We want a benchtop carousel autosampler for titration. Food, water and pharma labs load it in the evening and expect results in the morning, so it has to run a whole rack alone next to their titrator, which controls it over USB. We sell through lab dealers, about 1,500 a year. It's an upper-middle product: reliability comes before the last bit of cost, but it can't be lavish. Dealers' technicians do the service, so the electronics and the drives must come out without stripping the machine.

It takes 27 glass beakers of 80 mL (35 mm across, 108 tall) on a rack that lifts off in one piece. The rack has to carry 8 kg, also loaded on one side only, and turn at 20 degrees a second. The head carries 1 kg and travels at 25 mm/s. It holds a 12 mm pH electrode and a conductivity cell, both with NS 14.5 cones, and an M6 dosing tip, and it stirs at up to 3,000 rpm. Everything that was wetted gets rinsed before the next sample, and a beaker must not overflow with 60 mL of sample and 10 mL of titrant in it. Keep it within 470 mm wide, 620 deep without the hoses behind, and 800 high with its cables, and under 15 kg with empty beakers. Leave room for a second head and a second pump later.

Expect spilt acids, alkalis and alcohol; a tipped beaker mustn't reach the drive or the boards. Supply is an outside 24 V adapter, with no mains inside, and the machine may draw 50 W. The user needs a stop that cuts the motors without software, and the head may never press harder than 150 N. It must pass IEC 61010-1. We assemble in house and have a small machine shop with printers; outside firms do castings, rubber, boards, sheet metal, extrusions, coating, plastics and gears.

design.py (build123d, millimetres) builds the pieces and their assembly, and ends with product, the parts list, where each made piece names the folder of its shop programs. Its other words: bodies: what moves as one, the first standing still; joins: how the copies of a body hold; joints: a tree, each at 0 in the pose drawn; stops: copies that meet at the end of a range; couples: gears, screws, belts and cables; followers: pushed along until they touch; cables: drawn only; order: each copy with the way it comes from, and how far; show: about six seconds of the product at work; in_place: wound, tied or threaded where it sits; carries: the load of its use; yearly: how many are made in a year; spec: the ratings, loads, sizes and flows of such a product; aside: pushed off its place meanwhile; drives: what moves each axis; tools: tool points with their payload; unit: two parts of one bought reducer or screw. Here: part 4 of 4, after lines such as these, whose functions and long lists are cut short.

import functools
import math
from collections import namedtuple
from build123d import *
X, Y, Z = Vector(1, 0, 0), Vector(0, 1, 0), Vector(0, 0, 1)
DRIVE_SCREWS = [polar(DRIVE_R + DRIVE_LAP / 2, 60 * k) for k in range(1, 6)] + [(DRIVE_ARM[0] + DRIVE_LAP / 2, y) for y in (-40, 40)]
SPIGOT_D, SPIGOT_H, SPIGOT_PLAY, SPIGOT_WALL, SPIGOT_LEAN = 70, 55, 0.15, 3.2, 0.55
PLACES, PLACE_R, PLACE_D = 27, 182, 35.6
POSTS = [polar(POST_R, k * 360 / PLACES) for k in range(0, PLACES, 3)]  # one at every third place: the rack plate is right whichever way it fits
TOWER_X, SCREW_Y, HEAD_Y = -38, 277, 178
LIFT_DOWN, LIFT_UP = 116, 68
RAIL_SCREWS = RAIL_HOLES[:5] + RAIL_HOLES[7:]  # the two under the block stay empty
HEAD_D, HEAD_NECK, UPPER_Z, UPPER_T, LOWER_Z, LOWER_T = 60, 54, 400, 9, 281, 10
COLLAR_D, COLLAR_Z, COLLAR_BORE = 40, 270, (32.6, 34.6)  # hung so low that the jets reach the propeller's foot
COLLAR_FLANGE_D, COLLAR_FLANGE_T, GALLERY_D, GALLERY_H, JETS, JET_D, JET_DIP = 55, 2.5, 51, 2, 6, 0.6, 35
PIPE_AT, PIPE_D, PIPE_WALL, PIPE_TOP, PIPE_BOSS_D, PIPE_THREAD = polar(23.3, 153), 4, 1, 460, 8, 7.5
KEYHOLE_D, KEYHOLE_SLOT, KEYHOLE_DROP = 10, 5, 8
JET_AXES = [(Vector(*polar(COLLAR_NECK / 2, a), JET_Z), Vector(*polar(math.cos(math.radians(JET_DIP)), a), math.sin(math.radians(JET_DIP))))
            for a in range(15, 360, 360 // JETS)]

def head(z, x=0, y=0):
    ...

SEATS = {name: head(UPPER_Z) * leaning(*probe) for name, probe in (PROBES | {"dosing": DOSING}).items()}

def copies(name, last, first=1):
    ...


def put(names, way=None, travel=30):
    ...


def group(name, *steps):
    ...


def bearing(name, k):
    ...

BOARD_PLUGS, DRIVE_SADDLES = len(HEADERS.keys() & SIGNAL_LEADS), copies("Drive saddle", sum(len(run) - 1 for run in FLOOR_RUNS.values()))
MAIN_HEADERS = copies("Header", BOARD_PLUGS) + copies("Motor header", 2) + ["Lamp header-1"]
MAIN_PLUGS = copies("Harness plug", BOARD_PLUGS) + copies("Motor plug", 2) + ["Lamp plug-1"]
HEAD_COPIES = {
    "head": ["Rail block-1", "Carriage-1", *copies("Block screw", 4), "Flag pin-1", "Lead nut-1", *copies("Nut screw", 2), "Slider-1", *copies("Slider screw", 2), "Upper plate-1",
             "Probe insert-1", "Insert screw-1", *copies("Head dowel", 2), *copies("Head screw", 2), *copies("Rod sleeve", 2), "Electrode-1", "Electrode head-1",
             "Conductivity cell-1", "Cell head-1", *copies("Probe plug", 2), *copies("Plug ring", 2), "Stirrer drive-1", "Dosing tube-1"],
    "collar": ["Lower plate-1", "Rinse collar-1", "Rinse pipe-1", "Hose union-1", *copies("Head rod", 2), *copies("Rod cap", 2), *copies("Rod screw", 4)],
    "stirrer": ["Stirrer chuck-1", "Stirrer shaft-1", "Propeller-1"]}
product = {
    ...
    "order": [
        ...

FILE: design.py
        group("rack sensor", put("Sensor bracket-1"), put(copies("Barrier nut", 2), X), put("Light barrier-1", -X), put(copies("Barrier screw", 2), -X), put("Bracket saddle-1", -X)),
        group("rack drive", put("Drive plate-1"), put(copies("Drive nut", 2), -Z), put(copies("Drive dowel", 2), Z), put(DRIVE_SADDLES, Z), put("@rack bearing", Z), put(copies("Housing screw", 4), -Z),
              put("@rack motor", Z, 80), put(copies("Tension washer", 4), -Z), put(copies("Tension screw", 4), -Z),
              {"put": ["Belt-1"], "in_place": "wound"},  # laid over both pulleys with the motor slid in, then tensioned
              put("@rack sensor", -Y), put(copies("Sensor bracket screw", 2), Z, 80)),
        put("@rack drive", -Z, 140), put(copies("Drive screw", len(DRIVE_SCREWS)), -Z), put(copies("Chassis saddle", 2), Z),  # its leads are laid while the base is open
        group("key board", put("Key board-1"), put(f"Header-{BOARD_PLUGS + 1}", Y), put(f"Harness plug-{BOARD_PLUGS + 1}", Y)),
        group("shell", put("Base shell-1"), put(copies("Shell insert", 6), -Z, 70), put(copies("Hex spacer", 6), -Z, 70), put("Code sensor-1", -Z, 110), put(copies("Code sensor screw", 2), -Z, 110),
              put(copies("Key board screw", 2), -Y), *[{"put": names, "path": [[0, 16, 0], [0, 0, -70]]} for names in (copies("Key standoff", 2), ["@key board"], copies("Key board nut", 2))],
              put("Power key-1", -Y)),
        put("@shell", Z, 140), put(copies("Shell screw", 6), -Z),
        *[group(name, put(f"Dock plate-{k}"), *[put(copies(part, 2 * k, 2 * k - 1), way) for part, way in (("Dock peg", -out), ("Peg washer", out), ("Peg screw", out))])
          for name, k, out in (("right dock", 1, X), ("left dock", 2, -X))],
        put("@right dock", -Z, 100), put("@left dock", -Z, 100), put(copies("Dock screw", 4), -Z),
        group("flange", put("Hub flange-1"), put(copies("Hub dowel", 2), Z)),

        put("V-ring-1", Z), put("@flange", Z), put(copies("Flange screw", 3), Z), put("Hub-1", Z, 60), put(copies("Hub washer", 4), Z, 60), put(copies("Hub screw", 4), Z, 70),
        group("lower block", put("End block-1"), put(bearing("Screw bearing", 1), Z), put(bearing("Screw bearing", 2), Z),
              put(copies("Keeper washer", 2), Z), put(copies("Keeper screw", 2), Z), put("Buffer-1", Z)),
        group("upper block", put("End block-2"), put(bearing("Screw bearing", 3), Z), put("Buffer-2", -Z), put("Light barrier-2", -Y), put(copies("Barrier screw", 4, 3), -Y)),
        group("lift screw", put("Carriage-1"), put("Flag pin-1", Z, 50), put(["Lead screw-1", "Lead nut-1"], Z, 270), put(copies("Nut screw", 2), Z, 110),
              put("@lower block", -Z, 50), put("Thrust nut-1", -Z), put("@upper block", Z)),
        group("lift motor", put("Motor mount-1"), put(["Stepper-2", "Stepper shaft-2"], -Z), put(copies("Lift motor screw", 4), Z), put("Coupling-1", Z),
              put("Coupling screw-1", -Y), put(copies("Sensor spacer", 2), Z), put("Beaker sensor-1", Z), put(copies("Beaker sensor screw", 2), Z)),
        group("lower plate", put("Lower plate-1"), put("Rinse collar-1", -Z), put("Rinse pipe-1", Z), put(copies("Head rod", 2), Z), put(copies("Rod screw", 2), -Z)),
        group("head", put("Upper plate-1"), put(copies("Head dowel", 2), Y), put(copies("Rod sleeve", 2), Z), put("Probe insert-1", Z), put("Insert screw-1", -X),
              put("Slider-1", Y), put(copies("Head screw", 2), Y), put("@lower plate", -Z, 170),
              put(copies("Rod cap", 2), Z), put(copies("Rod screw", 4, 3), Z), put("Hose union-1", Z)),
        group("lamp board", put("Lamp board-1"), put(f"Header-{BOARD_PLUGS + 2}", -Z)),
        group("cap", put("Tower cap-1"), put("Lens-1", -Y), put("@lamp board", -Z), put(copies("Lamp screw", 2), -Z), put(f"Harness plug-{BOARD_PLUGS + 2}", -Z)),
        group("tower plate", put("Tower plate-1"), put("Cable seal-1", Z)),
        group("tower", put("Column-1"), put(copies("Column dowel", 2), -Z), put(copies("Lead saddle", 4), Z, 280),
              put(["Rail-1", "Rail block-1"], -Y, 80), put(copies("Rail screw", len(RAIL_SCREWS)), -Y, 80),
              put("@lift screw", -Y, 80), put(copies("Block screw", 4), -Y, 70), put("@lift motor", -Z, 100), put(copies("Back screw", 6), Y), put("Coupling screw-2", -Y, 40),
              put("@tower plate", -Z), put(copies("Column screw", 4), -Z), put("@head", -Y), put(copies("Slider screw", 2), -Y, 100),
              put("Front cover-1", Z, 450), put("@cap", Z), put(copies("Cap screw", 2), Z),
              put("Side holder-1", Y), put(copies("Holder screw", 2), Y, 50), put(copies("Line clip", 2), Y), put(copies("Clip screw", 2), Y)),
        put("@tower", Z), put(copies("Tower plate screw", 4), Z),
        group("main board", put("Main board-1"), put(MAIN_HEADERS + copies("Port socket", 2) + ["Supply socket-1", "USB socket-1", "Start button-1"], Z)),
        group("drawer", put("Socket panel-1"), put(copies("Bracket nut", 2), Z), put(copies("Board standoff", 4), -Z), {"put": ["@main board"], "path": [[0, -6, 0], [0, 0, 50]]},  # set down, then slid back until the start button is through the panel
              put(copies("Main board screw", 4), Z, 40), put(MAIN_PLUGS, Z)),
        put("@drawer", Y, 120), put(copies("Bracket screw", 2), -Z),
        put(["Stirrer drive-1", "Stirrer chuck-1"], SEATS["stirrer"].z_axis.direction, 90),
        group("paddle", put("Stirrer shaft-1"), put("Propeller-1", -SEATS["stirrer"].z_axis.direction)),
        {"put": ["@paddle"], "path": [list(SEATS["stirrer"].z_axis.direction * -140), [-400, 0, 0]]},
        put("Dosing tube-1", SEATS["dosing"].z_axis.direction, 250),
        put(["Electrode-1", "Electrode head-1"], SEATS["electrode"].z_axis.direction, 240), put(["Conductivity cell-1", "Cell head-1"], SEATS["sensor"].z_axis.direction, 240),
        put(["Probe plug-1", "Plug ring-1"], SEATS["electrode"].z_axis.direction), put(["Probe plug-2", "Plug ring-2"], SEATS["sensor"].z_axis.direction),
        put(copies("Storage tube", 2), Z, 120), {"put": ["Spiral wrap-1"], "in_place": "wound"},  # round the five lines, which carry it
        group("pump", put("Pump frame-2"), put("Grommet-1", Y), put("Diaphragm pump-1", -Y), put(copies("Pump screw", 2), Y), put("Pump case-1", -Y, 80), put(copies("Frame screw", 4), Y),
              put("Pump frame-1", -Y), put("Pump shroud-1", -Y), put(copies("Shroud screw", 4), -Y, 50),
              put([f"Pump magnet-{k}" for k in (1, 2, 7, 8)], -X), put(copies("Pump magnet", 6, 3), X)),
        {"put": ["@pump"], "path": [[0, 0, KEYHOLE_DROP], [30, 0, 0]]}, put(copies("Port plug", 2), Y), put(copies("Host plug", 2) + ["Line fitting-1", "Suction filter-1"], Z),
        group("rack", put("Tray-1"), put(copies("Code magnet", 3), Z), put("Rack plate-1", Z), put(copies("Post screw", len(POSTS)), -Z, 80),
              put(copies("Beaker", PLACES), Z, 80), put(copies("Sample", PLACES), Z, 110)),
        {"put": ["@rack"], "path": [[0, 0, SPIGOT_H + 1.5], [0, -440, 0]], "aside": {c: [0, 0, LIFT_UP] for names in HEAD_COPIES.values() for c in names}},  # with the head run up
    ],
    "show": [{"light": True, "seconds": 0.2}, {"move": {"lift": LIFT_UP}, "seconds": 0.6}, {"move": {"rack": 360}, "seconds": 2.4}, {"move": {"lift": -LIFT_DOWN}, "seconds": 1.4},
             {"move": {"stirrer": 1440}, "seconds": 1, "steady": True}, {"move": {"lift": 0}, "seconds": 1}, {"move": {"rack": 360 + 360 / PLACES}, "seconds": 0.6}],
    "carries": [{"on": ["Tray-1"], "newtons": 80}],
    "spec": {"grams": 12300, "volts": 24, "watts": 50,
             "loads": [{"on": "Upper plate-1", "newtons": 60, "way": [0, 0, 1], "at": [TOWER_X, HEAD_Y + 20, UPPER_Z]}],
             "flows": [{"of": "water", "bar": 1, "in": list(head(PIPE_TOP + 15, *PIPE_AT).position), "out": list(head(COLLAR_Z).position + JET_AXES[0][0] - JET_AXES[0][1] * 1.8), "bore": 0.9 * JET_D}]},
}
